Subject: Air cylinder for our carton-packing modules

Hello,

We supply packing modules to a large machine manufacturer, who reviews our terms every year. Stoppages and misfits count against us there, so every cylinder must drop into the existing brackets. We need 20,000 a year of a round-body, double-acting pneumatic cylinder to ISO 6432, 25 mm bore and 50 mm stroke, with a rod that doesn't turn.

It moves 12 kg upright at 5 bar, on our own slide, arriving at up to 250 mm/s. Elsewhere it carries a 0.2 kg suction tool on the bare rod at up to 1,500 mm/s. That tool may roll 1 degree each way at most, under 0.2 N m. Both ends of the stroke must be cushioned within the unit. The supply is filtered air up to 10 bar, with proof at 15 bar. Unloaded, it must still move at 0.5 bar.

Fixed interfaces:
- M22 x 1.5 mounting ends, 22 mm long, front and rear; front brackets are 4 to 10 mm thick, and you supply the nut
- rear pivot for an 8 mm pin in a 16 mm clevis
- rod end M10 x 1.25, 22 mm long, with a lock nut
- rod tip, retracted, 50 mm ahead of the front mounting shoulder and 176 mm ahead of the pin
- G1/8 fittings with 8 mm studs

The cylinders stand in a row at 42 mm pitch, with the pins along the row and both hoses on one open side. Each may weigh 350 g. Switches strapped round the body must detect both end positions.

The halls are indoors, 5 to 50 °C, with cardboard dust and damp cleaning. Our fitters must be able to change a worn rod seal from the front without opening the body.

You make pneumatic components, so you know your limits: your lathes can't cut in behind an overhang, and your drawn stock varies by 0.1 mm either way.

Regards,
Purchasing, packing modules

# The design

**What 25 mm of bore has to do**

The bore gives 491 mm² of piston, so 245 N at 5 bar and 491 N at 10 bar. The 12 kg load weighs 118 N. That is 48 % of the push at 5 bar, and I want to stay below 70 % for a moving load. Proof at 15 bar pulls the barrel apart with 736 N. The heavy load arrives with ½ × 12 × 0.25² = 0.375 J. The light tool, with about 0.12 kg of rod and piston, brings ½ × 0.32 × 1.5² = 0.36 J. One stop can serve both.

The pin must be 176 mm behind the retracted rod tip, and the tip 50 mm ahead of the shoulder. I put the eye 11 mm behind the rear shoulder, halfway along the 22 mm tail, which leaves 115 mm between the shoulders. Each cover reaches 21.5 mm inward, so 72 mm stays free. The stroke takes 50 mm, the piston 15 mm, and two bumpers 3.5 mm each.

**A rod that can't roll**

The rod's section has to stop the roll, must yield an M10 thread from the same bar, and must pass a guide inside the M22 nose. A 10 mm square would hold the angle best, but it measures 14.1 mm over its corners. In a 15 mm guide seat it leaves 0.4 mm of bronze. A hexagon of 10 mm across flats leaves 1.7 mm, so I take the hexagon, in 303 stainless for the damp.

Its area is 86.6 mm², which leaves 404 N of pull at 10 bar and 202 N at 5 bar. The 12 kg is then 58 % of the pull, still within my limit.

Drawn bar at ±0.1 mm would need a hole so wide that the smallest rod rolls by more than 2 degrees. The flats are therefore ground to 10 ±0.01 mm and polished. The guide's hole is 10.04 ±0.02 mm once pressed in, sized by a smooth hexagonal mandrel. The play is 0.01 to 0.07 mm, which is 0.7 degrees each way at worst. Rod and guide must be gauged to their own sizes, since they differ by only 0.04 mm.

The guide is sintered bronze soaked in oil, 12 mm long. At 20,000 a year a press tool for the hexagonal hole is justified. The 0.2 N m passes into the cover through the press fit alone: 1 MPa on the seat at a friction of 0.1 already holds about 0.38 N m.

Ahead of the guide sits an NBR lip seal with a hexagonal hole and a dust lip, then a nickel-plated washer and a retaining ring. At 10 bar the air pushes the seal out with about 114 N. A round washer hole would have to clear the dust lip's corners and would leave the seal's heel unsupported for about 1.65 mm beside the flats. A hexagonal hole of 11.9 mm cuts that to 0.85 mm.

**Closing a thin barrel**

The tube is 304 stainless with a 0.75 mm wall. It resists damp and lets a magnet's field through. Hoop stress at proof is 1.5 × 25 / (2 × 0.75) = 25 MPa.

Screwed covers lose here: a 1 mm pitch thread is 0.6 mm deep and would leave about 0.14 mm of wall. Tie rods would add four rods and their nuts, and would stand in the way of the switch straps. I roll each tube end down onto the 45 degree flank of a groove in the cover, then swage a lip of the cover over it. The end is held from both sides. The lip can't be turned in its closed shape on these lathes, so it starts as a plain rim.

An O-ring under the tube doesn't fit. The straight part of the spigot is 1.6 mm long, and a 1.4 mm groove would use nearly all of it. A bead of elastic sealant in the rolling groove does the sealing.

The covers are 6061-T6, turned from profile and anodised. They are 30 mm across flats with corners turned to 33.5 mm. Both ports lie 8 mm from their shoulders and face the same side. They are tapped right through, with 8.5 mm of thread in front and 10 mm behind. An 8 mm stud ends 2 mm short of the rod. At the rear, flats 15.9 mm apart form the eye, and two bought bronze bushes carry the pin at 491 / (2 × 6 × 8) = 5 MPa, or 31 MPa in an estimated 3 kN blow at the end of the stroke.

**Piston, magnet and stops**

A piston in two halves would take a whole magnet ring, but adds a joint that can leak. I keep one turned aluminium piece and fit the bonded ferrite magnet as two glued halves. It runs 1.05 mm below the tube's outside. A split phenolic ring keeps the aluminium off the tube.

Hubs on both faces are swaged into grooves of the rod, and a small O-ring seals the bore. The front hub also bears on the hexagon's shoulder when pushing. The rod's weakest section is 7.4 mm across, or 43 mm². It sees 9 MPa under the 404 N pull and 70 MPa in a 3 kN blow.

Movement at 0.5 bar decides the piston seal. The pull is then only 20 N. A narrow NBR web, 1.3 mm wide and squeezed by 0.25 mm (8 %), presses with roughly 6 MPa × 0.077 × 1.3 × π × 25 = 47 N. At a friction of 0.2 that is about 10 N of drag, and I allow 4 N more for the rod seal.

Air cushions would need sleeves, seals and needles at both ends. For less than 0.4 J I use injection-moulded TPU bumpers, held on the rod by bought E-rings. The front ring has 1.5 mm before it touches the floor of its recess. Within that travel the front bumper must average 250 N for the load's energy, plus 491 N of air at 10 bar and 118 N of weight if the load is falling. That is 859 N on 157 mm², or 5.5 MPa. Six vents in each bumper let the air under it for the return stroke.

**Putting it together, and the one seal that comes out**

The guide is pressed into the front cover. The rod takes its O-ring, the piston is swaged on, and magnet, wear ring, seal and bumpers follow. The greased rod goes in from behind. The tube slides over the piston while still straight, and its 25.9 mm mouth leads in the 25.5 mm seal. The rear cover, with its bushes, closes it. With the ports in line, both ends are rolled and swaged.

The rod seal goes in last from the front, over a sleeve on the thread, followed by the washer and ring. A worn one comes out the same way. A blank label and the two nuts finish the unit. Hoses, valve, flow controls and switches are the customer's, and the cylinder has no cables.

**Check against the brief**

- ISO 6432 interfaces, 50 mm stroke, both M22 threads, G1/8 ports for 8 mm studs: met. The eye's flats leave about half of the tail thread's circumference.
- Brackets of 4 to 10 mm: met. The thread is plain for 3 mm at the shoulder, and the nut is 10 mm thick on a 22 mm nose.
- 12 kg upright at 5 bar: met, at 58 % of the weaker direction.
- Roll within 1 degree: met when new, at 0.7 degrees. Wear under 0.2 N m is to be tested.
- Pitch of 42 mm: met. The mounting nut is widest at 36.4 mm. Only 5.6 mm remains between neighbouring nuts, so each is tightened before the next cylinder goes in.
- Hoses on one side: met.
- 350 g: met, at about 300 g.
- 15 bar proof: the tube is met, at 25 MPa against a yield of about 205 MPa for annealed 304. The clinch is to be tested; neither its tightness nor its rolling force can be worked out beforehand, so every unit gets a leak test.
- Cushioned ends: to be tested. I estimate blows of about 3 kN, against more than 5 kN to open the rolled joint.
- 0.2 kg tool on the bare rod at 1,500 mm/s: to be tested with the customer's valve and fittings. With the rod out and level, the tool's 2 N at the rod's tip load the guide with only 2 × 138 / 45 = 6 N.
- Movement at 0.5 bar: to be tested. If friction reaches 0.3 instead of 0.2, drag about equals the pull, and the piston seal's 0.25 mm squeeze must be reduced before release.
- Switching at both ends: to be tested with the customer's switches.
- Dust, damp and 5 to 50 °C: the dust lip, stainless steel, anodising and nickel are chosen for this; seal life is to be tested.
- Rod seal changed from the front: met. The piston seal can't be changed, because the barrel doesn't reopen.
- 20,000 a year: the moulded, sintered and stamped pieces suit it; the rate of the rolling station is to be tested.

The rod also has no brake and drifts when the air is lost. With 12 kg upright that can crush a hand, so for that duty our instructions demand a pilot-operated check valve with a hand vent, fitted by the customer at the port whose chamber carries the load, and a prop under the load before anyone vents it for the seal change. The valve's width in the row and how far the load still sinks are to be tested before we release the cylinder for that duty. Valve and prop belong to the customer's slide, so the model doesn't have them.

design.py (build123d, millimetres) builds the pieces and their assembly, and ends with product, the parts list, where each made piece names the folder of its shop programs. Its other words: bodies: what moves as one, the first standing still; joins: how the copies of a body hold; joints: a tree, each at 0 in the pose drawn; flexible: thin and springy; stops: copies that meet at the end of a range; order: each copy with the way it comes from, and how far; show: about six seconds of the product at work; stands: false if it is held, hung or bolted down; mounted: what a wall, door or bench holds; set: formed after fitting; comes_out: pulls right out; yearly: how many are made in a year; spec: the ratings, loads, sizes and flows of such a product; drives: what moves each axis; tools: tool points with their payload; tolerances: datums, sizes and fits that matter, by piece.

FILE: design.py
"""Double-acting round-body air cylinder to ISO 6432: 25 bore, 50 stroke, hexagonal rod, magnetic piston, rubber bumpers."""

import math

from build123d import *


# Every piece is built along its own Z, which is the cylinder's axis for all but the eye bushes; on the covers +X is the dimpled side and Y the axis of the port.

# ---- Main sizes
BORE = 25  # H8
STROKE = 50
BODY_LENGTH = 65 + STROKE  # between the mounting shoulders
ROD_STANDOUT = 50  # ISO 6432 WF + AM: front shoulder to rod tip, retracted
EDGE = 0.3  # broken edges and small lead-ins

# ---- Tube
TUBE_WALL = 0.75
TUBE_D = BORE + 2 * TUBE_WALL
TUBE_BEND = 1  # outer radius where the end is rolled down
TUBE_MOUTH_D, TUBE_LEAD_ANGLE = 25.9, 20  # lead-in of the straight tube, 0.4 wider than the piston seal's crown
TUBE_TIP = 0.5  # the rolled end lies this wide on its groove's floor

# ---- Both covers, measured from the mounting shoulder toward the piston
COVER_FLATS = 30
COVER_D = 33.5  # over the turned corners
COVER_LENGTH = 15
COLLAR_END = 17
CRIMP_AT = 17.5  # the groove's wall; the straight tube butts here
CRIMP_FLOOR_D, CRIMP_FLOOR = 23, 0.8  # its flat floor; a 45 degree flank follows
FLANK_AT = CRIMP_AT + CRIMP_FLOOR
CRIMP_END = FLANK_AT + (BORE - CRIMP_FLOOR_D) / 2
CLINCH_NOTCH_D, CLINCH_CREST_AT = 25, 18.3  # the roller's track runs from the collar's end up to the lip's crest
CLINCH_GRIP = (23.8, 25.6)  # the lip bears on the tube between these diameters; a ring of sealant stays shut in below it
SPIGOT_END = 21.5
SPIGOT_PLAY = 0.04  # h7; it only pilots the tube, with 0.03 to 0.08 of play once anodised, which the sealant fills
SPIGOT_D = BORE - SPIGOT_PLAY
SPIGOT_LEAD = 0.6  # length of its lead-in
RECESS_D, RECESS_DEPTH = 17, 4.5  # takes the bumper's hub and ring, also with the bumper squeezed by an impact
THROAT_D, THROAT_DEPTH = 15.5, 6  # leads the air round that ring
PORT_AT = 8
# Both ports are tapped right through: 8.5 of full thread in front and 10 behind, where ISO 16030 asks 7.4
PORT_D, PORT_PITCH = 9.728, 0.907  # ISO 228 G1/8
PORT_DRILL = 8.8
PORT_SINK_D = 9.9  # ISO 1179-1 G1/8 mouth, 9.8 to 10: the fitting's sealing ring lies on the flat outside it
DIMPLE_D, DIMPLE_WALL = 3.2, 0.5  # drilled just past the point
DRILL_POINT = 140
MOUNT_D, MOUNT_PITCH = 22, 1.5  # ISO 6432 BE: M22 x 1.5 on nose and tail
MOUNT_LENGTH = 22
MOUNT_PLAIN = 3  # unthreaded next to the shoulder
MOUNT_CHAMFER = 1

# ---- Nose; depths are measured from its tip
MOUTH_D = 17
NOSE_RING_GROOVE_D, NOSE_RING_SLOT = 17.8, 1.1  # groove for a 17 x 1 bore ring, as DIN 472
NOSE_RING_DEPTH = 1.5
WASHER_DEPTH = NOSE_RING_DEPTH + NOSE_RING_SLOT
WASHER_D, WASHER_T = 16.8, 1
SEAL_DEPTH = WASHER_DEPTH + WASHER_T
SEAL_BORE = 16
GUIDE_DEPTH = 9
GUIDE_SEAT, GUIDE_LENGTH = 15, 12
GUIDE_PRESS = 0.05  # carries the rod's torque into the cover
GUIDE_PLAY = 0.04  # across flats, as the sizing mandrel leaves it after pressing in: 0.01 to 0.07 at the limits, or 0.7 degrees of roll each way at most
GUIDE_BAND, ROD_BAND = 0.02, 0.01  # plus or minus, across the flats of hole and rod
GUIDE_CHAMFER, GUIDE_LAND = 0.35, 0.15
PASSAGE_D = 13  # air flows round the rod here

# ---- Nose retaining ring, with outward lugs that leave the rod free
NOSE_RING_T, NOSE_RING_WIDTH = 1, 2.2
NOSE_RING_OFFSET = 0.4  # the band thins toward the gap
NOSE_RING_GAP, NOSE_RING_LUG, NOSE_RING_HOLE = 3.6, 2.6, 1.1

# ---- Tail
EYE_AT = 11  # behind the rear shoulder: ISO 6432 XC is 104 plus the stroke
EYE_WIDTH = 15.9  # ISO 6432 EW: 16 d13
EYE_BORE = 8  # ISO 6432 CD: 8 H9
EYE_SEAT = 10
EYE_BUSH_LENGTH = 6
EYE_BUSH_PRESS = 0.03  # s7 in an H7 seat, pressed flush on a mandrel that keeps the bore
EYE_BUSH_CHAMFER = 0.2
GALLERY_D, GALLERY_FLOOR = 10, 2.5  # blind bore from the rear port to the piston

# ---- Piston, measured from its front face
PISTON_D, PISTON_LENGTH = 24.6, 15
PISTON_BORE = 9
PISTON_CHAMFER = 0.5
SEAL_GROOVE_AT, SEAL_GROOVE_WIDTH, SEAL_GROOVE_D = 1.8, 2.6, 19
MAGNET_GROOVE_AT, MAGNET_GROOVE_WIDTH, MAGNET_GROOVE_D = 5.4, 5.2, 18
WEAR_GROOVE_AT, WEAR_GROOVE_WIDTH, WEAR_GROOVE_D = 11.6, 2.2, 22
HUB_LENGTH, HUB_ROOT_D, HUB_TIP_D = 3, 12.6, 10  # a hub on each face is swaged into the rod
TRENCH_D, TRENCH_DEPTH = 19, 2  # room for the swaging tool round the rear hub
REAR_HUB_AT = PISTON_LENGTH - TRENCH_DEPTH

# ---- Rings on the piston
SEAL_FOOT_WIDTH, SEAL_FOOT_HEIGHT, SEAL_CROWN_WIDTH = 2.2, 0.8, 1.3
SEAL_SQUEEZE = 0.25  # the crown, as moulded, stands this far beyond the bore: 8 % of its height, about 10 N of drag when greased
SEAL_RIBS, SEAL_RIB_WIDTH, SEAL_RIB_HEIGHT = 8, 1.2, 2.4  # keep it upright in its groove
MAGNET_D, MAGNET_WIDTH, MAGNET_PLAY = 24.4, 5, 0.1
WEAR_RING_PLAY, WEAR_RING_WIDTH, WEAR_RING_SPLIT = 0.15, 2, 1

# ---- Bumpers
BUMPER_D, BUMPER_T = 24, 3.5
BUMPER_HUB_D, BUMPER_HUB = 15, 2
BUMPER_DRAFT = 1
BUMPER_PLAY = 0.1  # round the rod and the hubs
VENTS, VENT_WIDTH, VENT_DEPTH = 6, 2.5, 0.8  # let the air under a seated bumper
CLIP_GROOVE_D, CLIP_D, CLIP_T, CLIP_GAP = 8, 16, 1, 6.52  # DIN 6799 size 8
CLIP_TONGUE = 3.2
CLIP_SLOT = CLIP_T + 0.05

# ---- Piston rod; its origin lies in the piston's front face
ROD_FLATS = 10  # ground; polishing rounds the corners a little, which are drawn sharp
ROD_THREAD_D, ROD_PITCH, ROD_END_LENGTH = 10, 1.25, 22  # ISO 6432 KK and AM: M10 x 1.25
ROD_CHAMFER = 0.9
NECK_D, NECK_LENGTH = 8.3, 3
HEX_CONE_D, HEX_CONE_ANGLE = 9.2, 35  # the seal rides up this cone onto the hexagon
SEAT_PLAY = 0.03
SEAT_D = PISTON_BORE - SEAT_PLAY
ROD_GROOVE_D = 7.4  # floor of the swage grooves and of the gasket's
SWAGE_WIDTH, SWAGE_FLANK = 2.6, 0.7
GASKET_AT, GASKET_SLOT = 6.5, 1.4
GASKET_BORE, GASKET_CORD = 7, 1
ROD_STUB = 2  # beyond the rear ring
PISTON_AT = SPIGOT_END + BUMPER_T  # from the front shoulder, rod extended
ROD_TIP = -(PISTON_AT + ROD_STANDOUT + STROKE)
HEX_START = ROD_TIP + ROD_END_LENGTH
FRONT_CLIP_AT = -(BUMPER_T + BUMPER_HUB + CLIP_SLOT)
REAR_CLIP_AT = PISTON_LENGTH + BUMPER_T
ROD_TAIL = REAR_CLIP_AT + CLIP_SLOT + ROD_STUB

# ---- Rod seal, measured from its heel toward the pressure
LIP_ROOT, LIP_TIP = 2.8, 5
LIP_T = 0.8
LIP_BEVEL = 0.4  # lets the outer lip into the bore
LIP_SQUEEZE = 0.3  # each lip, as moulded, stands this far into rod or bore
HEEL_PLAY = 0.2  # across the rod's flats
HEEL_PRESS = 0.08  # in the nose
DUST_LIP, DUST_LIP_T, DUST_SQUEEZE = 1.4, 0.8, 0.15
DUST_ROOT_FLATS = ROD_FLATS + HEEL_PLAY + 2 * DUST_LIP_T
DUST_ROOT_GAP = 0.05  # to the washer all round
WASHER_HOLE, WASHER_CORNER = DUST_ROOT_FLATS + 2 * DUST_ROOT_GAP, DUST_LIP_T + DUST_ROOT_GAP  # a hexagon: across flats, and its corners' radius

# ---- Nuts
MOUNT_NUT_FLATS, MOUNT_NUT_CORNERS, MOUNT_NUT_T = 32, 36.4, 10
MOUNT_NUT_GAP, MOUNT_NUT_TURN = 7.5, 35  # from the shoulder; degrees
ROD_NUT_FLATS, ROD_NUT_CORNERS, ROD_NUT_T = 17, 19, 6  # DIN 936
ROD_NUT_AT, ROD_NUT_TURN = 6.5, 7  # from the rod's tip; degrees
NUT_CHAMFER_ANGLE = 30
NUT_FACE_INSET = 0.2  # the chamfer begins this far inside the flats
NUT_SINK = 0.5

# ---- Label, left blank
LABEL_LENGTH, LABEL_WIDTH, LABEL_CORNER, LABEL_T = 24, 15, 2, 0.1
LABEL_AT = 58.5  # its middle, from the front shoulder

AXIS_HEIGHT = 16.8


def tan(degrees):
    return math.tan(math.radians(degrees))


def half_section(points):
    """A section to revolve about Z, from (diameter, z) points."""
    with BuildSketch(Plane.XZ) as section:
        with BuildLine():
            Polyline([(d / 2, z) for d, z in points], close=True)
        make_face()
    return section.sketch


def band(inner_d, outer_d, z, width):
    """The section of a plain ring or groove."""
    return half_section([(inner_d, z), (outer_d, z), (outer_d, z + width), (inner_d, z + width)])


def hexagon(flats, z, corner=0):
    """A hexagon across Z, with a corner toward +X."""
    with BuildSketch(Plane.XY.offset(z)) as outline:
        RegularPolygon(flats / 2, 6, major_radius=False)
        if corner:
            fillet(outline.vertices(), corner)
    return outline.sketch


def on_rolled_end(d):
    """The point of that diameter on the outside of the tube's rolled end, measured from the cover's shoulder."""
    tip, knee = FLANK_AT - TUBE_TIP, CRIMP_END - TUBE_WALL * tan(45 / 2)
    return d, tip + (knee - tip) * (d - CRIMP_FLOOR_D) / (TUBE_D - CRIMP_FLOOR_D)


def block_outline():
    """A cover's turned corners, from the shoulder to the collar."""
    return [(COVER_D - 2 * EDGE, 0), (COVER_D, EDGE), (COVER_D, COVER_LENGTH - EDGE), (COVER_D - 2 * EDGE, COVER_LENGTH), (TUBE_D, COVER_LENGTH)]


def clinch_outline():
    """The collar's end and its lip, as swaged down on the tube."""
    inner_d, outer_d = CLINCH_GRIP
    return [
        (TUBE_D, COLLAR_END), (CLINCH_NOTCH_D, COLLAR_END), (TUBE_D, CLINCH_CREST_AT),
        on_rolled_end(outer_d), on_rolled_end(inner_d), (inner_d, CRIMP_AT),
    ]


def spigot_outline():
    """Crimp groove and spigot of a cover, from the groove's wall to the spigot's face."""
    return [
        (CRIMP_FLOOR_D, CRIMP_AT), (CRIMP_FLOOR_D, FLANK_AT), (SPIGOT_D, CRIMP_END - SPIGOT_PLAY / 2),
        (SPIGOT_D, SPIGOT_END - SPIGOT_LEAD), (SPIGOT_D - 2 * EDGE, SPIGOT_END),
    ]


def recess_outline(bore_d):
    """The stepped recess in a spigot, from its mouth down to the bore."""
    return [
        (RECESS_D + 2 * EDGE, SPIGOT_END), (RECESS_D, SPIGOT_END - EDGE), (RECESS_D, SPIGOT_END - RECESS_DEPTH),
        (THROAT_D, SPIGOT_END - RECESS_DEPTH), (THROAT_D, SPIGOT_END - THROAT_DEPTH),
        (bore_d, SPIGOT_END - THROAT_DEPTH - (THROAT_D - bore_d) / 2),
    ]


def nose_outline():
    """Mouth, seal bore and guide seat, from the nose's tip to the air passage."""
    tip = -MOUNT_LENGTH
    seat_end = tip + GUIDE_DEPTH + GUIDE_LENGTH
    return [
        (MOUTH_D + 2 * EDGE, tip), (MOUTH_D, tip + EDGE), (MOUTH_D, tip + SEAL_DEPTH),
        (SEAL_BORE + EDGE, tip + SEAL_DEPTH), (SEAL_BORE, tip + SEAL_DEPTH + 2 * EDGE), (SEAL_BORE, tip + GUIDE_DEPTH),
        (GUIDE_SEAT, tip + GUIDE_DEPTH + (SEAL_BORE - GUIDE_SEAT)), (GUIDE_SEAT, seat_end), (PASSAGE_D, seat_end),
    ]


def cover_body(port_side, bore_d):
    """What the two covers share: threaded boss, block with four flats, clinched lip, spigot, recess, port and dimple."""
    with BuildPart() as cover:
        boss = [(0, -MOUNT_LENGTH), (MOUNT_D - 2 * MOUNT_CHAMFER, -MOUNT_LENGTH), (MOUNT_D, MOUNT_CHAMFER - MOUNT_LENGTH), (MOUNT_D, 0)]
        recess = recess_outline(bore_d)
        revolve(half_section([*boss, *block_outline(), *clinch_outline(), *spigot_outline(), *recess, (0, recess[-1][1])]), Axis.Z)
        Box(COVER_FLATS, COVER_FLATS, 2 * COVER_FLATS, mode=Mode.INTERSECT)
        with Locations(Plane((0, port_side * COVER_FLATS / 2, PORT_AT), z_dir=(0, port_side, 0))):
            CounterSinkHole(PORT_D / 2, PORT_SINK_D / 2, COVER_FLATS / 2, counter_sink_angle=90)
        with Locations(Plane((COVER_FLATS / 2, 0, PORT_AT), z_dir=(1, 0, 0))):
            Hole(DIMPLE_D / 2, DIMPLE_WALL)
        with Locations(Plane((COVER_FLATS / 2 - DIMPLE_WALL, 0, PORT_AT), z_dir=(-1, 0, 0))):
            Cone(DIMPLE_D / 2, 0, DIMPLE_D / 2 / tan(DRILL_POINT / 2), align=(Align.CENTER, Align.CENTER, Align.MIN), mode=Mode.SUBTRACT)
    return cover.part


def make_rod_cover():
    with BuildPart() as cover:
        add(cover_body(1, PASSAGE_D))
        revolve(half_section([(0, -MOUNT_LENGTH), *nose_outline(), (PASSAGE_D, SPIGOT_END), (0, SPIGOT_END)]), Axis.Z, mode=Mode.SUBTRACT)
        revolve(band(SEAL_BORE, NOSE_RING_GROOVE_D, NOSE_RING_DEPTH - MOUNT_LENGTH, NOSE_RING_SLOT), Axis.Z, mode=Mode.SUBTRACT)
    return cover.part


def make_head_cover():
    """It faces the rod cover, so its port lies on its own -Y."""
    with BuildPart() as cover:
        add(cover_body(-1, GALLERY_D))
        point = GALLERY_FLOOR - GALLERY_D / 2 / tan(DRILL_POINT / 2)
        revolve(half_section([(0, point), (GALLERY_D, GALLERY_FLOOR), (GALLERY_D, SPIGOT_END), (0, SPIGOT_END)]), Axis.Z, mode=Mode.SUBTRACT)
        # Flats of the eye
        with BuildSketch():
            with GridLocations(EYE_WIDTH + MOUNT_D, 0, 2, 1):
                Rectangle(MOUNT_D, MOUNT_D)
        extrude(amount=-MOUNT_LENGTH, mode=Mode.SUBTRACT)
        # Seat of the bushes, chamfered at both mouths
        with Locations(*[Plane((side * EYE_WIDTH / 2, 0, -EYE_AT), z_dir=(side, 0, 0)) for side in (1, -1)]):
            CounterSinkHole(EYE_SEAT / 2, EYE_SEAT / 2 + EDGE, EYE_WIDTH, counter_sink_angle=90)
    return cover.part


def make_tube():
    """As rolled into both covers; the origin is its middle."""
    end = [(BORE, CRIMP_END), (CRIMP_FLOOR_D, FLANK_AT), on_rolled_end(CRIMP_FLOOR_D), on_rolled_end(TUBE_D)]
    with BuildPart() as tube:
        with BuildSketch(Plane.XZ) as wall:
            with BuildLine():
                Polyline((BORE / 2, 0), *[(d / 2, BODY_LENGTH / 2 - z) for d, z in end], (TUBE_D / 2, 0))
                mirror(about=Plane.XZ)
            make_face()
            fillet([v for v in wall.vertices().group_by(Axis.X)[-1] if abs(v.Y) > 1], TUBE_BEND)
        revolve(axis=Axis.Z)
    return tube.part


def swage_grooves():
    """Outlines of the rod's two swage grooves, front to rear; the front one lies against the hexagon's shoulder."""
    front, rear = -HUB_LENGTH, REAR_HUB_AT + HUB_LENGTH - SWAGE_WIDTH
    return (
        [(ROD_GROOVE_D, front), (ROD_GROOVE_D, front + SWAGE_WIDTH - SWAGE_FLANK), (SEAT_D, front + SWAGE_WIDTH)],
        [(SEAT_D, rear), (ROD_GROOVE_D, rear + SWAGE_FLANK), (ROD_GROOVE_D, rear + SWAGE_WIDTH - SWAGE_FLANK), (SEAT_D, rear + SWAGE_WIDTH)],
    )


def make_piston_rod():
    front_groove, rear_groove = swage_grooves()
    neck = HEX_START - NECK_LENGTH
    over = 2 * ROD_FLATS
    with BuildPart() as rod:
        # Hexagon, coned at the front
        extrude(hexagon(ROD_FLATS, HEX_START), amount=-HUB_LENGTH - HEX_START)
        cone_end = HEX_START + (over - HEX_CONE_D) / 2 / tan(HEX_CONE_ANGLE)
        revolve(half_section([(HEX_CONE_D, HEX_START), (over, HEX_START), (over, cone_end)]), Axis.Z, mode=Mode.SUBTRACT)
        # Threaded end with its neck
        revolve(half_section([
            (0, ROD_TIP), (ROD_THREAD_D - 2 * ROD_CHAMFER, ROD_TIP), (ROD_THREAD_D, ROD_TIP + ROD_CHAMFER),
            (ROD_THREAD_D, neck - (ROD_THREAD_D - NECK_D) / 2), (NECK_D, neck), (NECK_D, HEX_START), (0, HEX_START),
        ]), Axis.Z)
        # Seat of the piston
        revolve(half_section([
            (0, -HUB_LENGTH), *front_groove, *rear_groove,
            (SEAT_D, ROD_TAIL - 2 * EDGE), (SEAT_D - 2 * EDGE, ROD_TAIL), (0, ROD_TAIL),
        ]), Axis.Z)
        # Grooves for the gasket and the bumpers' rings
        revolve(band(ROD_GROOVE_D, over, GASKET_AT - GASKET_SLOT / 2, GASKET_SLOT), Axis.Z, mode=Mode.SUBTRACT)
        for at in (FRONT_CLIP_AT, REAR_CLIP_AT):
            revolve(band(CLIP_GROOVE_D, over, at, CLIP_SLOT), Axis.Z, mode=Mode.SUBTRACT)
    return rod.part


PISTON_GROOVES = [
    (SEAL_GROOVE_D, SEAL_GROOVE_AT, SEAL_GROOVE_WIDTH),
    (MAGNET_GROOVE_D, MAGNET_GROOVE_AT, MAGNET_GROOVE_WIDTH),
    (WEAR_GROOVE_D, WEAR_GROOVE_AT, WEAR_GROOVE_WIDTH),
]


def piston_rim():
    """The piston's outline between its two hubs, without the grooves."""
    return [
        (PISTON_D - 2 * PISTON_CHAMFER, 0), (PISTON_D, PISTON_CHAMFER), (PISTON_D, PISTON_LENGTH - PISTON_CHAMFER),
        (PISTON_D - 2 * PISTON_CHAMFER, PISTON_LENGTH), (TRENCH_D, PISTON_LENGTH), (TRENCH_D, REAR_HUB_AT),
    ]


def make_piston():
    """As swaged: its hubs fill the rod's grooves."""
    front_groove, rear_groove = swage_grooves()
    bore = [(PISTON_BORE if d == SEAT_D else d, z) for d, z in front_groove + rear_groove]
    with BuildPart() as piston:
        revolve(half_section([
            (HUB_TIP_D, -HUB_LENGTH), (HUB_ROOT_D, 0), *piston_rim(),
            (HUB_ROOT_D, REAR_HUB_AT), (HUB_TIP_D, REAR_HUB_AT + HUB_LENGTH), *reversed(bore),
        ]), Axis.Z)
        for floor_d, at, width in PISTON_GROOVES:
            revolve(band(floor_d, BORE, at, width), Axis.Z, mode=Mode.SUBTRACT)
    return piston.part


def make_piston_seal():
    """Narrow and round-crowned, on a wider foot; it seals both ways."""
    floor = SEAL_GROOVE_D / 2
    crown = BORE / 2 + SEAL_SQUEEZE - SEAL_CROWN_WIDTH / 2
    with BuildPart() as seal:
        with BuildSketch(Plane.XZ):
            with Locations((floor, 0)):
                Rectangle(SEAL_FOOT_HEIGHT, SEAL_FOOT_WIDTH, align=(Align.MIN, Align.CENTER))
                Rectangle(crown - floor, SEAL_CROWN_WIDTH, align=(Align.MIN, Align.CENTER))
            with Locations((crown, 0)):
                Circle(SEAL_CROWN_WIDTH / 2)
        revolve(axis=Axis.Z)
        with PolarLocations(floor + (SEAL_RIB_HEIGHT + SEAL_FOOT_HEIGHT / 2) / 2, SEAL_RIBS, start_angle=180 / SEAL_RIBS):
            Box(SEAL_RIB_HEIGHT - SEAL_FOOT_HEIGHT / 2, SEAL_RIB_WIDTH, SEAL_FOOT_WIDTH)
    return seal.part


def make_wear_ring():
    """Split toward +X, so that it springs into its groove."""
    with BuildPart() as ring:
        with BuildSketch():
            Circle((BORE - WEAR_RING_PLAY) / 2)
            Circle(WEAR_GROOVE_D / 2, mode=Mode.SUBTRACT)
            Rectangle(BORE, WEAR_RING_SPLIT, align=(Align.MIN, Align.CENTER), mode=Mode.SUBTRACT)
        extrude(amount=WEAR_RING_WIDTH / 2, both=True)
    return ring.part


def make_magnet_half():
    """The magnet ring comes in halves, since the piston is one piece."""
    with BuildPart() as magnet:
        with BuildSketch():
            Circle(MAGNET_D / 2)
            Circle((MAGNET_GROOVE_D + MAGNET_PLAY) / 2, mode=Mode.SUBTRACT)
            with Locations((MAGNET_PLAY, 0)):
                Rectangle(BORE, BORE, align=(Align.MIN, Align.CENTER), mode=Mode.INTERSECT)
        extrude(amount=MAGNET_WIDTH / 2, both=True)
    return magnet.part


def make_gasket():
    with BuildPart() as gasket:
        Torus((GASKET_BORE + GASKET_CORD) / 2, GASKET_CORD / 2)
    return gasket.part


def bumper_disc(hub_standout):
    """It lies on the piston at z = 0, over a hub that stands out so far, and strikes with its vented face."""
    root_d = HUB_TIP_D + (HUB_ROOT_D - HUB_TIP_D) * hub_standout / HUB_LENGTH
    with BuildPart() as disc:
        revolve(half_section([
            (root_d + 2 * BUMPER_PLAY, 0), (BUMPER_D, 0), (BUMPER_D - 2 * BUMPER_T * tan(BUMPER_DRAFT), BUMPER_T), (0, BUMPER_T),
            (0, hub_standout + BUMPER_PLAY), (HUB_TIP_D + BUMPER_PLAY, hub_standout + BUMPER_PLAY),
        ]), Axis.Z)
        with BuildSketch(Plane.XY.offset(BUMPER_T - VENT_DEPTH)):
            with PolarLocations(BUMPER_HUB_D / 2, VENTS):
                Rectangle(BUMPER_D / 2, VENT_WIDTH, align=(Align.MIN, Align.CENTER))
        extrude(amount=VENT_DEPTH, mode=Mode.SUBTRACT)
    return disc.part


def make_front_bumper():
    top = BUMPER_T + BUMPER_HUB
    with BuildPart() as bumper:
        add(bumper_disc(HUB_LENGTH))
        with Locations((0, 0, BUMPER_T)):
            Cone(BUMPER_HUB_D / 2 - BUMPER_PLAY, BUMPER_HUB_D / 2 - EDGE, BUMPER_HUB, align=(Align.CENTER, Align.CENTER, Align.MIN))
        loft([hexagon(ROD_FLATS + 2 * BUMPER_PLAY, 0), hexagon(ROD_FLATS, top)], ruled=True, mode=Mode.SUBTRACT)
    return bumper.part


def make_rear_bumper():
    with BuildPart() as bumper:
        add(bumper_disc(HUB_LENGTH - TRENCH_DEPTH))
        Cone(PISTON_BORE / 2 + BUMPER_PLAY, PISTON_BORE / 2, BUMPER_T, align=(Align.CENTER, Align.CENTER, Align.MIN), mode=Mode.SUBTRACT)
    return bumper.part


def make_bumper_ring():
    """E-ring with three tongues, open toward +X."""
    relief = (CLIP_GROOVE_D + CLIP_D) / 4
    with BuildPart() as clip:
        with BuildSketch():
            Circle(CLIP_D / 2)
            Circle(relief, mode=Mode.SUBTRACT)
            with PolarLocations(0, 3, start_angle=60):
                Rectangle(relief + EDGE, CLIP_TONGUE, align=(Align.MIN, Align.CENTER))
            Circle(CLIP_GROOVE_D / 2, mode=Mode.SUBTRACT)
            Rectangle(CLIP_D, CLIP_GAP, align=(Align.MIN, Align.CENTER), mode=Mode.SUBTRACT)
        extrude(amount=CLIP_T)
    return clip.part


def make_rod_guide():
    """Sintered, sized and soaked in oil; each chamfer ends in a small land, which the punches need."""
    outer_d = GUIDE_SEAT + GUIDE_PRESS
    land_d, face_d = outer_d - 2 * GUIDE_LAND, outer_d - 2 * (GUIDE_LAND + GUIDE_CHAMFER)
    hole = ROD_FLATS + GUIDE_PLAY
    mouth = hole + 2 * GUIDE_LAND
    with BuildPart() as guide:
        revolve(half_section([
            (0, 0), (face_d, 0), (land_d, GUIDE_CHAMFER), (outer_d, GUIDE_CHAMFER), (outer_d, GUIDE_LENGTH - GUIDE_CHAMFER),
            (land_d, GUIDE_LENGTH - GUIDE_CHAMFER), (face_d, GUIDE_LENGTH), (0, GUIDE_LENGTH),
        ]), Axis.Z)
        extrude(hexagon(hole, 0), amount=GUIDE_LENGTH, mode=Mode.SUBTRACT)
        for face, land in ((0, GUIDE_CHAMFER), (GUIDE_LENGTH, GUIDE_LENGTH - GUIDE_CHAMFER)):
            loft([hexagon(mouth + 2 * GUIDE_CHAMFER, face), hexagon(mouth, land)], ruled=True, mode=Mode.SUBTRACT)
    return guide.part


def make_rod_seal():
    """V-groove seal, round outside and hexagonal inside, with a dust lip ahead of its heel."""
    heel, lip, dust = ROD_FLATS + HEEL_PLAY, ROD_FLATS - 2 * LIP_SQUEEZE, ROD_FLATS - 2 * DUST_SQUEEZE
    lip_d = SEAL_BORE + 2 * LIP_SQUEEZE
    with BuildPart() as seal:
        # Heel and outer lip
        revolve(half_section([
            (0, 0), (SEAL_BORE + HEEL_PRESS, 0), (SEAL_BORE + HEEL_PRESS, LIP_ROOT), (lip_d, LIP_TIP - LIP_BEVEL),
            (SEAL_BORE, LIP_TIP), (lip_d - 2 * LIP_T, LIP_TIP), (lip_d - 2 * LIP_T, LIP_TIP - LIP_BEVEL), (SEAL_BORE - 2 * LIP_T, LIP_ROOT), (0, LIP_ROOT),
        ]), Axis.Z)
        # Inner lip and dust lip
        loft([hexagon(heel + 2 * LIP_T, LIP_ROOT, LIP_T), hexagon(lip + 2 * LIP_T, LIP_TIP, LIP_T)], ruled=True)
        loft([hexagon(DUST_ROOT_FLATS, 0, DUST_LIP_T), hexagon(dust + 2 * DUST_LIP_T, -DUST_LIP, DUST_LIP_T)], ruled=True)
        loft([hexagon(dust, -DUST_LIP), hexagon(heel, 0), hexagon(heel, LIP_ROOT), hexagon(lip, LIP_TIP)], ruled=True, mode=Mode.SUBTRACT)
    return seal.part


def make_washer():
    """It backs the seal's heel right up to the dust lip, which fills its hole and keeps it off the rod."""
    with BuildPart() as washer:
        with BuildSketch():
            Circle(WASHER_D / 2)
        extrude(amount=WASHER_T)
        extrude(hexagon(WASHER_HOLE, 0, WASHER_CORNER), amount=WASHER_T, mode=Mode.SUBTRACT)
    return washer.part


def make_nose_ring():
    """Sprung into its groove, open toward +Y."""
    outer = NOSE_RING_GROOVE_D / 2
    inner = outer - NOSE_RING_WIDTH
    across = (NOSE_RING_GAP + NOSE_RING_LUG) / 2
    along = math.sqrt((inner + NOSE_RING_WIDTH / 2) ** 2 - across**2)
    with BuildPart() as ring:
        with BuildSketch():
            with Locations((0, -NOSE_RING_OFFSET)):
                Circle(outer - NOSE_RING_OFFSET / 2)
            Rectangle(NOSE_RING_GAP + 2 * NOSE_RING_LUG, 2 * outer, align=(Align.CENTER, Align.MIN))
            Circle(outer, mode=Mode.INTERSECT)
            Circle(inner, mode=Mode.SUBTRACT)
            Rectangle(NOSE_RING_GAP, 2 * outer, align=(Align.CENTER, Align.MIN), mode=Mode.SUBTRACT)
            with Locations((across, along), (-across, along)):
                Circle(NOSE_RING_HOLE / 2, mode=Mode.SUBTRACT)
        extrude(amount=NOSE_RING_T)
    return ring.part


def make_eye_bush():
    with BuildPart() as bush:
        revolve(band(EYE_BORE, EYE_SEAT + EYE_BUSH_PRESS, 0, EYE_BUSH_LENGTH), Axis.Z)
        chamfer(bush.edges().filter_by(GeomType.CIRCLE), EYE_BUSH_CHAMFER)
    return bush.part


def nut_outline(flats, corners, thickness):
    """The double-chamfered outside of a nut, from one face to the other."""
    face_d = flats - 2 * NUT_FACE_INSET
    drop = (corners - face_d) / 2 * tan(NUT_CHAMFER_ANGLE)
    return [(face_d, 0), (corners, drop), (corners, thickness - drop), (face_d, thickness)]


def hex_nut(thread_d, flats, corners, thickness):
    sink_d = thread_d + 2 * NUT_SINK
    with BuildPart() as nut:
        revolve(half_section([
            (thread_d, NUT_SINK), (sink_d, 0), *nut_outline(flats, corners, thickness), (sink_d, thickness), (thread_d, thickness - NUT_SINK),
        ]), Axis.Z)
        extrude(hexagon(flats, 0), amount=thickness, mode=Mode.INTERSECT)
    return nut.part


def make_mounting_nut():
    return hex_nut(MOUNT_D, MOUNT_NUT_FLATS, MOUNT_NUT_CORNERS, MOUNT_NUT_T)


def make_rod_nut():
    return hex_nut(ROD_THREAD_D, ROD_NUT_FLATS, ROD_NUT_CORNERS, ROD_NUT_T)


def make_label():
    """As it lies on the tube, facing +Y."""
    chord = TUBE_D * math.sin(LABEL_WIDTH / TUBE_D)
    with BuildPart() as label:
        revolve(band(TUBE_D, TUBE_D + 2 * LABEL_T, -LABEL_LENGTH, 2 * LABEL_LENGTH), Axis.Z)
        with BuildSketch(Plane.XZ):
            RectangleRounded(chord, LABEL_LENGTH, LABEL_CORNER)
        extrude(amount=-TUBE_D, mode=Mode.INTERSECT)
    return label.part


def on_axis(x, turn=0, way=1):
    """A place on the cylinder's axis, x behind the front shoulder; way -1 turns the piece end for end."""
    return Location(Plane((x, 0, AXIS_HEIGHT), x_dir=(0, 0, 1), z_dir=(way, 0, 0))) * Rot(0, 0, turn)


def in_nose(depth):
    return on_axis(depth - MOUNT_LENGTH)


def on_rod(z, turn=0, way=1):
    return on_axis(PISTON_AT + z, turn, way)


if __name__ == "__main__":
    bumper_ring, eye_bush, magnet_half = make_bumper_ring(), make_eye_bush(), make_magnet_half()
    eye_x = BODY_LENGTH + EYE_AT
    assembly = Compound(children=[
        on_axis(0) * make_rod_cover(),  # Rod cover-1
        on_axis(BODY_LENGTH / 2) * make_tube(),  # Tube-1
        on_axis(BODY_LENGTH, way=-1) * make_head_cover(),  # Head cover-1
        Location((eye_x, 0, AXIS_HEIGHT + EYE_WIDTH / 2 - EYE_BUSH_LENGTH)) * eye_bush,  # Eye bush-1
        Location((eye_x, 0, AXIS_HEIGHT - EYE_WIDTH / 2)) * eye_bush,  # Eye bush-2
        in_nose(GUIDE_DEPTH) * make_rod_guide(),  # Rod guide-1
        in_nose(SEAL_DEPTH) * make_rod_seal(),  # Rod seal-1
        in_nose(WASHER_DEPTH) * make_washer(),  # Flat washer-1
        in_nose(WASHER_DEPTH - NOSE_RING_T) * make_nose_ring(),  # Nose retaining ring-1
        on_axis(-MOUNT_NUT_GAP - MOUNT_NUT_T, MOUNT_NUT_TURN) * make_mounting_nut(),  # Mounting nut-1
        on_axis(LABEL_AT) * make_label(),  # Label-1
        on_rod(0) * make_piston_rod(),  # Piston rod-1
        on_rod(GASKET_AT) * make_gasket(),  # Piston gasket-1
        on_rod(0) * make_piston(),  # Piston-1
        on_rod(SEAL_GROOVE_AT + SEAL_GROOVE_WIDTH / 2) * make_piston_seal(),  # Piston seal-1
        *[on_rod(MAGNET_GROOVE_AT + MAGNET_GROOVE_WIDTH / 2, turn) * magnet_half for turn in (0, 180)],  # Magnet half
        on_rod(WEAR_GROOVE_AT + WEAR_GROOVE_WIDTH / 2, 90) * make_wear_ring(),  # Wear ring-1
        on_rod(0, way=-1) * make_front_bumper(),  # Front bumper-1
        on_rod(PISTON_LENGTH) * make_rear_bumper(),  # Rear bumper-1
        on_rod(FRONT_CLIP_AT + CLIP_SLOT - CLIP_T, 180) * bumper_ring,  # Bumper ring-1
        on_rod(REAR_CLIP_AT, 180) * bumper_ring,  # Bumper ring-2
        on_rod(ROD_TIP + ROD_NUT_AT, ROD_NUT_TURN) * make_rod_nut(),  # Rod nut-1
    ])

WORKING_BAR, HIGHEST_BAR, PROOF_BAR = 5, 10, 15
LOAD_SHARE = 0.7  # of the theoretical force, for a moving load
PISTON_AREA = math.pi * BORE**2 / 4
WORKING_PUSH, HIGHEST_PUSH = (round(PISTON_AREA * bar / 10) for bar in (WORKING_BAR, HIGHEST_BAR))  # N
# Degrees until the rod nut meets the hexagon's cone
ROD_NUT_HOME = round((ROD_END_LENGTH - ROD_NUT_AT - ROD_NUT_T + NUT_SINK + (ROD_THREAD_D - HEX_CONE_D) / 2 / tan(HEX_CONE_ANGLE)) * 360 / ROD_PITCH)
FRONT, REAR, ABOVE, BELOW = [-1, 0, 0], [1, 0, 0], [0, 0, 1], [0, 0, -1]
TIP = [PISTON_AT + ROD_TIP, 0, AXIS_HEIGHT]


def thread(male, d, pitch, start, end):
    return {"male": male, "d": d, "pitch": pitch, "from": list(start), "to": list(end)}


def cover_threads(port_side, bore_d):
    return [
        thread(True, MOUNT_D, MOUNT_PITCH, (0, 0, -MOUNT_LENGTH), (0, 0, -MOUNT_PLAIN)),
        thread(False, PORT_D, PORT_PITCH, (0, port_side * COVER_FLATS / 2, PORT_AT), (0, port_side * bore_d / 2, PORT_AT)),
    ]


def across_flats(flats, z, limit):
    """A hexagon's limits: one flat is the datum, and the opposite one is held to it."""
    return {"datums": [[0, -flats / 2, z]], "features": [{"at": [0, flats / 2, z], "place": limit}]}


product = {
    "name": "Round-body pneumatic cylinder, ISO 6432, 25 x 50, non-rotating rod",
    "yearly": 20000,
    "pieces": {
        "Rod cover": {"folder": "rod_cover", "material": "aluminium 6061-T6", "finish": "white anodised aluminium", "set": True, "threads": cover_threads(1, PASSAGE_D)},
        "Head cover": {"folder": "head_cover", "material": "aluminium 6061-T6", "finish": "white anodised aluminium", "set": True, "threads": cover_threads(-1, GALLERY_D)},
        "Tube": {"folder": "tube", "material": "stainless steel 304", "finish": "stainless steel", "set": True},
        "Piston rod": {"folder": "piston_rod", "material": "stainless steel 303", "finish": "polished stainless steel",
                       "threads": [thread(True, ROD_THREAD_D, ROD_PITCH, (0, 0, ROD_TIP), (0, 0, HEX_START - NECK_LENGTH))]},
        "Piston": {"folder": "piston", "material": "aluminium 6061-T6", "finish": "aluminium", "set": True},
        "Piston seal": {"folder": "piston_seal", "material": "rubber NBR", "finish": "black rubber"},
        "Wear ring": {"folder": "wear_ring", "material": "phenolic laminate", "finish": "brown plastic", "flexible": True},
        "Front bumper": {"folder": "front_bumper", "material": "TPU", "finish": "#d8c77a plastic"},
        "Rear bumper": {"folder": "rear_bumper", "material": "TPU", "finish": "#d8c77a plastic"},
        "Rod guide": {"folder": "rod_guide", "material": "sintered bronze", "finish": "oil-soaked bronze"},
        "Rod seal": {"folder": "rod_seal", "material": "rubber NBR", "finish": "black rubber"},
        "Flat washer": {"folder": "flat_washer", "material": "steel DC01", "finish": "nickel"},
        "Mounting nut": {"folder": "mounting_nut", "material": "cold-heading steel C10C", "finish": "nickel",
                         "threads": [thread(False, MOUNT_D, MOUNT_PITCH, (0, 0, 0), (0, 0, MOUNT_NUT_T))]},
        "Label": {"bought": "blank self-adhesive polyester label 24 x 15", "material": "PET", "finish": "white plastic", "grams": 0.05},
        "Piston gasket": {"bought": "ORING 7x1", "material": "rubber NBR"},
        "Magnet half": {"bought": "half-ring piston magnet 24.4 x 18 x 5, bonded ferrite, magnetised along", "material": "bonded ferrite", "finish": "dark grey plastic", "grams": 1.9},
        "Bumper ring": {"bought": "DIN6799 8"},
        "Nose retaining ring": {"bought": "inverted bore circlip JV 17 x 1, groove 17.8 x 1.1", "material": "spring steel", "finish": "nickel", "grams": 0.7, "flexible": True},
        "Eye bush": {"bought": "sintered bronze bush 8 x 10 x 6", "material": "sintered bronze SINT-A50, oil-soaked", "finish": "bronze", "grams": 1.1},
        "Rod nut": {"bought": "thin hexagon nut DIN 936 M10x1.25, 17 across flats", "material": "steel", "finish": "nickel", "grams": 8,
                    "threads": [thread(False, ROD_THREAD_D, ROD_PITCH, (0, 0, 0), (0, 0, ROD_NUT_T))]},
    },
    "tolerances": {  # the same for all three pairs of flats
        "Piston rod": across_flats(ROD_FLATS, HEX_START / 2, ROD_BAND),
        "Rod guide": across_flats(ROD_FLATS + GUIDE_PLAY, GUIDE_LENGTH / 2, GUIDE_BAND),
    },
    "bodies": {
        "barrel": ["Rod cover-1", "Tube-1", "Head cover-1"],
        "rod": ["Piston rod-1", "Piston gasket-1", "Piston-1", "Piston seal-1", "Magnet half-1", "Magnet half-2", "Wear ring-1",
                "Front bumper-1", "Rear bumper-1", "Bumper ring-1", "Bumper ring-2"],
        "mounting nut": ["Mounting nut-1"],
        "rod nut": ["Rod nut-1"],
    },
    "joins": [
        ["Tube-1", "Rod cover-1", "crimp"],  # both ends clinched on sealant; the proof pressure pulls with 736 N
        ["Tube-1", "Head cover-1", "crimp"],
        ["Piston-1", "Piston rod-1", "crimp"],  # both hubs swaged into the rod's grooves
        ["Rod guide-1", "Rod cover-1", "press"],
        ["Rod seal-1", "Rod cover-1", "press"],  # pushed in by hand on its squeezed lip; washer and ring hold it, and the hexagon keys it
        ["Eye bush-1", "Head cover-1", "press"],
        ["Eye bush-2", "Head cover-1", "press"],
        ["Nose retaining ring-1", "Rod cover-1", "snap"],
        ["Bumper ring-1", "Piston rod-1", "snap"],
        ["Bumper ring-2", "Piston rod-1", "snap"],
        ["Wear ring-1", "Piston-1", "snap"],
        ["Magnet half-1", "Piston-1", "glue"],  # the halves repel each other, and must stay off the bore
        ["Magnet half-2", "Piston-1", "glue"],
        ["Label-1", "Tube-1", "glue"],
    ],
    # The eye swings on the pin of the user's clevis, which isn't part of the cylinder, so it is no joint here
    "joints": [
        {"name": "stroke", "type": "slide", "on": "barrel", "moves": "rod", "at": [PISTON_AT, 0, AXIS_HEIGHT], "axis": FRONT, "range": [-STROKE, 0]},
        # Both nuts run free as supplied: one clamps the user's bracket against the shoulder, the other locks the user's rod end
        {"name": "mounting nut", "type": "screw", "on": "barrel", "moves": "mounting nut", "at": [-MOUNT_NUT_GAP, 0, AXIS_HEIGHT], "axis": REAR, "pitch": MOUNT_PITCH,
         "range": [(MOUNT_NUT_GAP - MOUNT_LENGTH) * 360 / MOUNT_PITCH, (MOUNT_NUT_GAP - MOUNT_PLAIN) * 360 / MOUNT_PITCH], "comes_out": True},
        {"name": "rod nut", "type": "screw", "on": "rod", "moves": "rod nut", "at": TIP, "axis": REAR, "pitch": ROD_PITCH,
         "range": [-(ROD_NUT_AT + ROD_NUT_T) * 360 / ROD_PITCH, ROD_NUT_HOME], "comes_out": True},
    ],
    "stops": [
        {"joint": "stroke", "at": 0, "between": ["Front bumper-1", "Rod cover-1"]},
        {"joint": "stroke", "at": -STROKE, "between": ["Rear bumper-1", "Head cover-1"]},
        {"joint": "rod nut", "at": ROD_NUT_HOME, "between": ["Rod nut-1", "Piston rod-1"]},
    ],
    # Supply: filtered air at 0.5 to 10 bar from an outside 5/2 valve; the rear port extends the rod, the front port retracts it.
    # There are no leads: the magnet trips band-mounted switches, which are sold apart, through the stainless tube.
    # The ratings are the push; the pull is 202 N at 5 bar and 404 N at 10
    "drives": [{"joint": "stroke", "by": ["Tube-1", "Piston-1"], "rated": WORKING_PUSH, "peak": HIGHEST_PUSH, "speed": 1500, "brake": False}],
    "tools": [{"on": "Piston rod-1", "at": TIP, "payload_kg": 12}],  # along the rod, on an outside guide; the bumpers take it at 250 mm/s at most
    "order": [
        {"put": ["Rod cover-1"]},
        {"put": ["Rod guide-1"], "from": FRONT, "travel": 25},  # indexed from the cover's flats, on a smooth hexagonal mandrel that sizes its hole
        {"group": "rod and piston", "steps": [
            {"put": ["Piston rod-1"]},
            {"put": ["Piston gasket-1"], "from": REAR, "travel": 20},
            {"put": ["Piston-1"], "from": REAR, "travel": 30},
            {"put": ["Magnet half-1"], "from": ABOVE, "travel": 15},
            {"put": ["Magnet half-2"], "from": BELOW, "travel": 15},
            {"put": ["Wear ring-1"], "from": REAR, "travel": 15},
            {"put": ["Piston seal-1"], "from": REAR, "travel": 25},
            {"put": ["Front bumper-1"], "from": FRONT, "travel": 130},
            {"put": ["Bumper ring-1"], "from": ABOVE, "travel": 20},
            {"put": ["Rear bumper-1"], "from": REAR, "travel": 12},
            {"put": ["Bumper ring-2"], "from": ABOVE, "travel": 20},
        ]},
        {"put": ["@rod and piston"], "from": REAR, "travel": 130},  # rod and seal greased
        # Still straight, its mouth leads the piston seal in; a bead of elastic sealant lies in each cover's groove
        {"put": ["Tube-1"], "from": REAR, "travel": 40},
        {"group": "head", "steps": [
            {"put": ["Head cover-1"]},
            {"put": ["Eye bush-1"], "from": ABOVE, "travel": 15},
            {"put": ["Eye bush-2"], "from": BELOW, "travel": 15},
        ]},
        {"put": ["@head"], "from": REAR, "travel": 15},  # ports in line; then the tube's ends are rolled down, and the covers' lips over them
        {"put": ["Rod seal-1"], "from": FRONT, "travel": 90},  # greased, over a sleeve on the rod's thread
        {"put": ["Flat washer-1"], "from": FRONT, "travel": 90},  # rounded side to the seal, turned until its hexagon drops over the dust lip
        {"put": ["Nose retaining ring-1"], "from": FRONT, "travel": 90},
        {"put": ["Label-1"], "from": [0, -1, 0], "travel": 15},
        {"put": ["Mounting nut-1"], "from": FRONT, "travel": 100},
        {"put": ["Rod nut-1"], "from": FRONT, "travel": 20},
    ],
    "show": [
        {"move": {"stroke": -STROKE}, "seconds": 1.5},
        {"move": {"stroke": 0}, "seconds": 1.5},
        {"move": {"stroke": -STROKE}, "seconds": 0.8},
        {"move": {"stroke": 0}, "seconds": 0.8},
        {"move": {"stroke": -STROKE}, "seconds": 0.7},
        {"move": {"stroke": 0}, "seconds": 0.7},
    ],
    "stands": False,
    "mounted": ["Rod cover-1"],  # by its nose in the user's bracket; it may hang on its eye instead
    "spec": {
        "grams": 310,
        "size": [ROD_STANDOUT + STROKE + BODY_LENGTH + MOUNT_LENGTH, None, None],
        "mates": [["Rod cover-1", "G1/8"], ["Head cover-1", "G1/8"], ["Rod cover-1", "M22x1.5"], ["Head cover-1", "M22x1.5"], ["Piston rod-1", "M10x1.25"]],
        "loads": [{"in": "Tube-1", "bar": PROOF_BAR}, {"on": "Piston rod-1", "newtons": HIGHEST_PUSH, "way": REAR, "at": TIP}],
        "work": [{"drive": "stroke", "by": "fluid", "out": "stroke", "travel": STROKE, "newtons": round(LOAD_SHARE * WORKING_PUSH), "rated": WORKING_PUSH}],
        "flows": [  # each port fills and vents its own chamber; no air passes from one to the other
            {"of": "air", "bar": HIGHEST_BAR, "in": [BODY_LENGTH - PORT_AT, 2 - COVER_FLATS / 2, AXIS_HEIGHT], "out": [BODY_LENGTH / 2 + PORT_AT, 0, AXIS_HEIGHT], "bore": 4},
            {"of": "air", "bar": HIGHEST_BAR, "in": [PORT_AT, 2 - COVER_FLATS / 2, AXIS_HEIGHT], "out": [BODY_LENGTH / 2, -BORE / 3, AXIS_HEIGHT], "open": {"stroke": -STROKE}},
        ],
    },
}
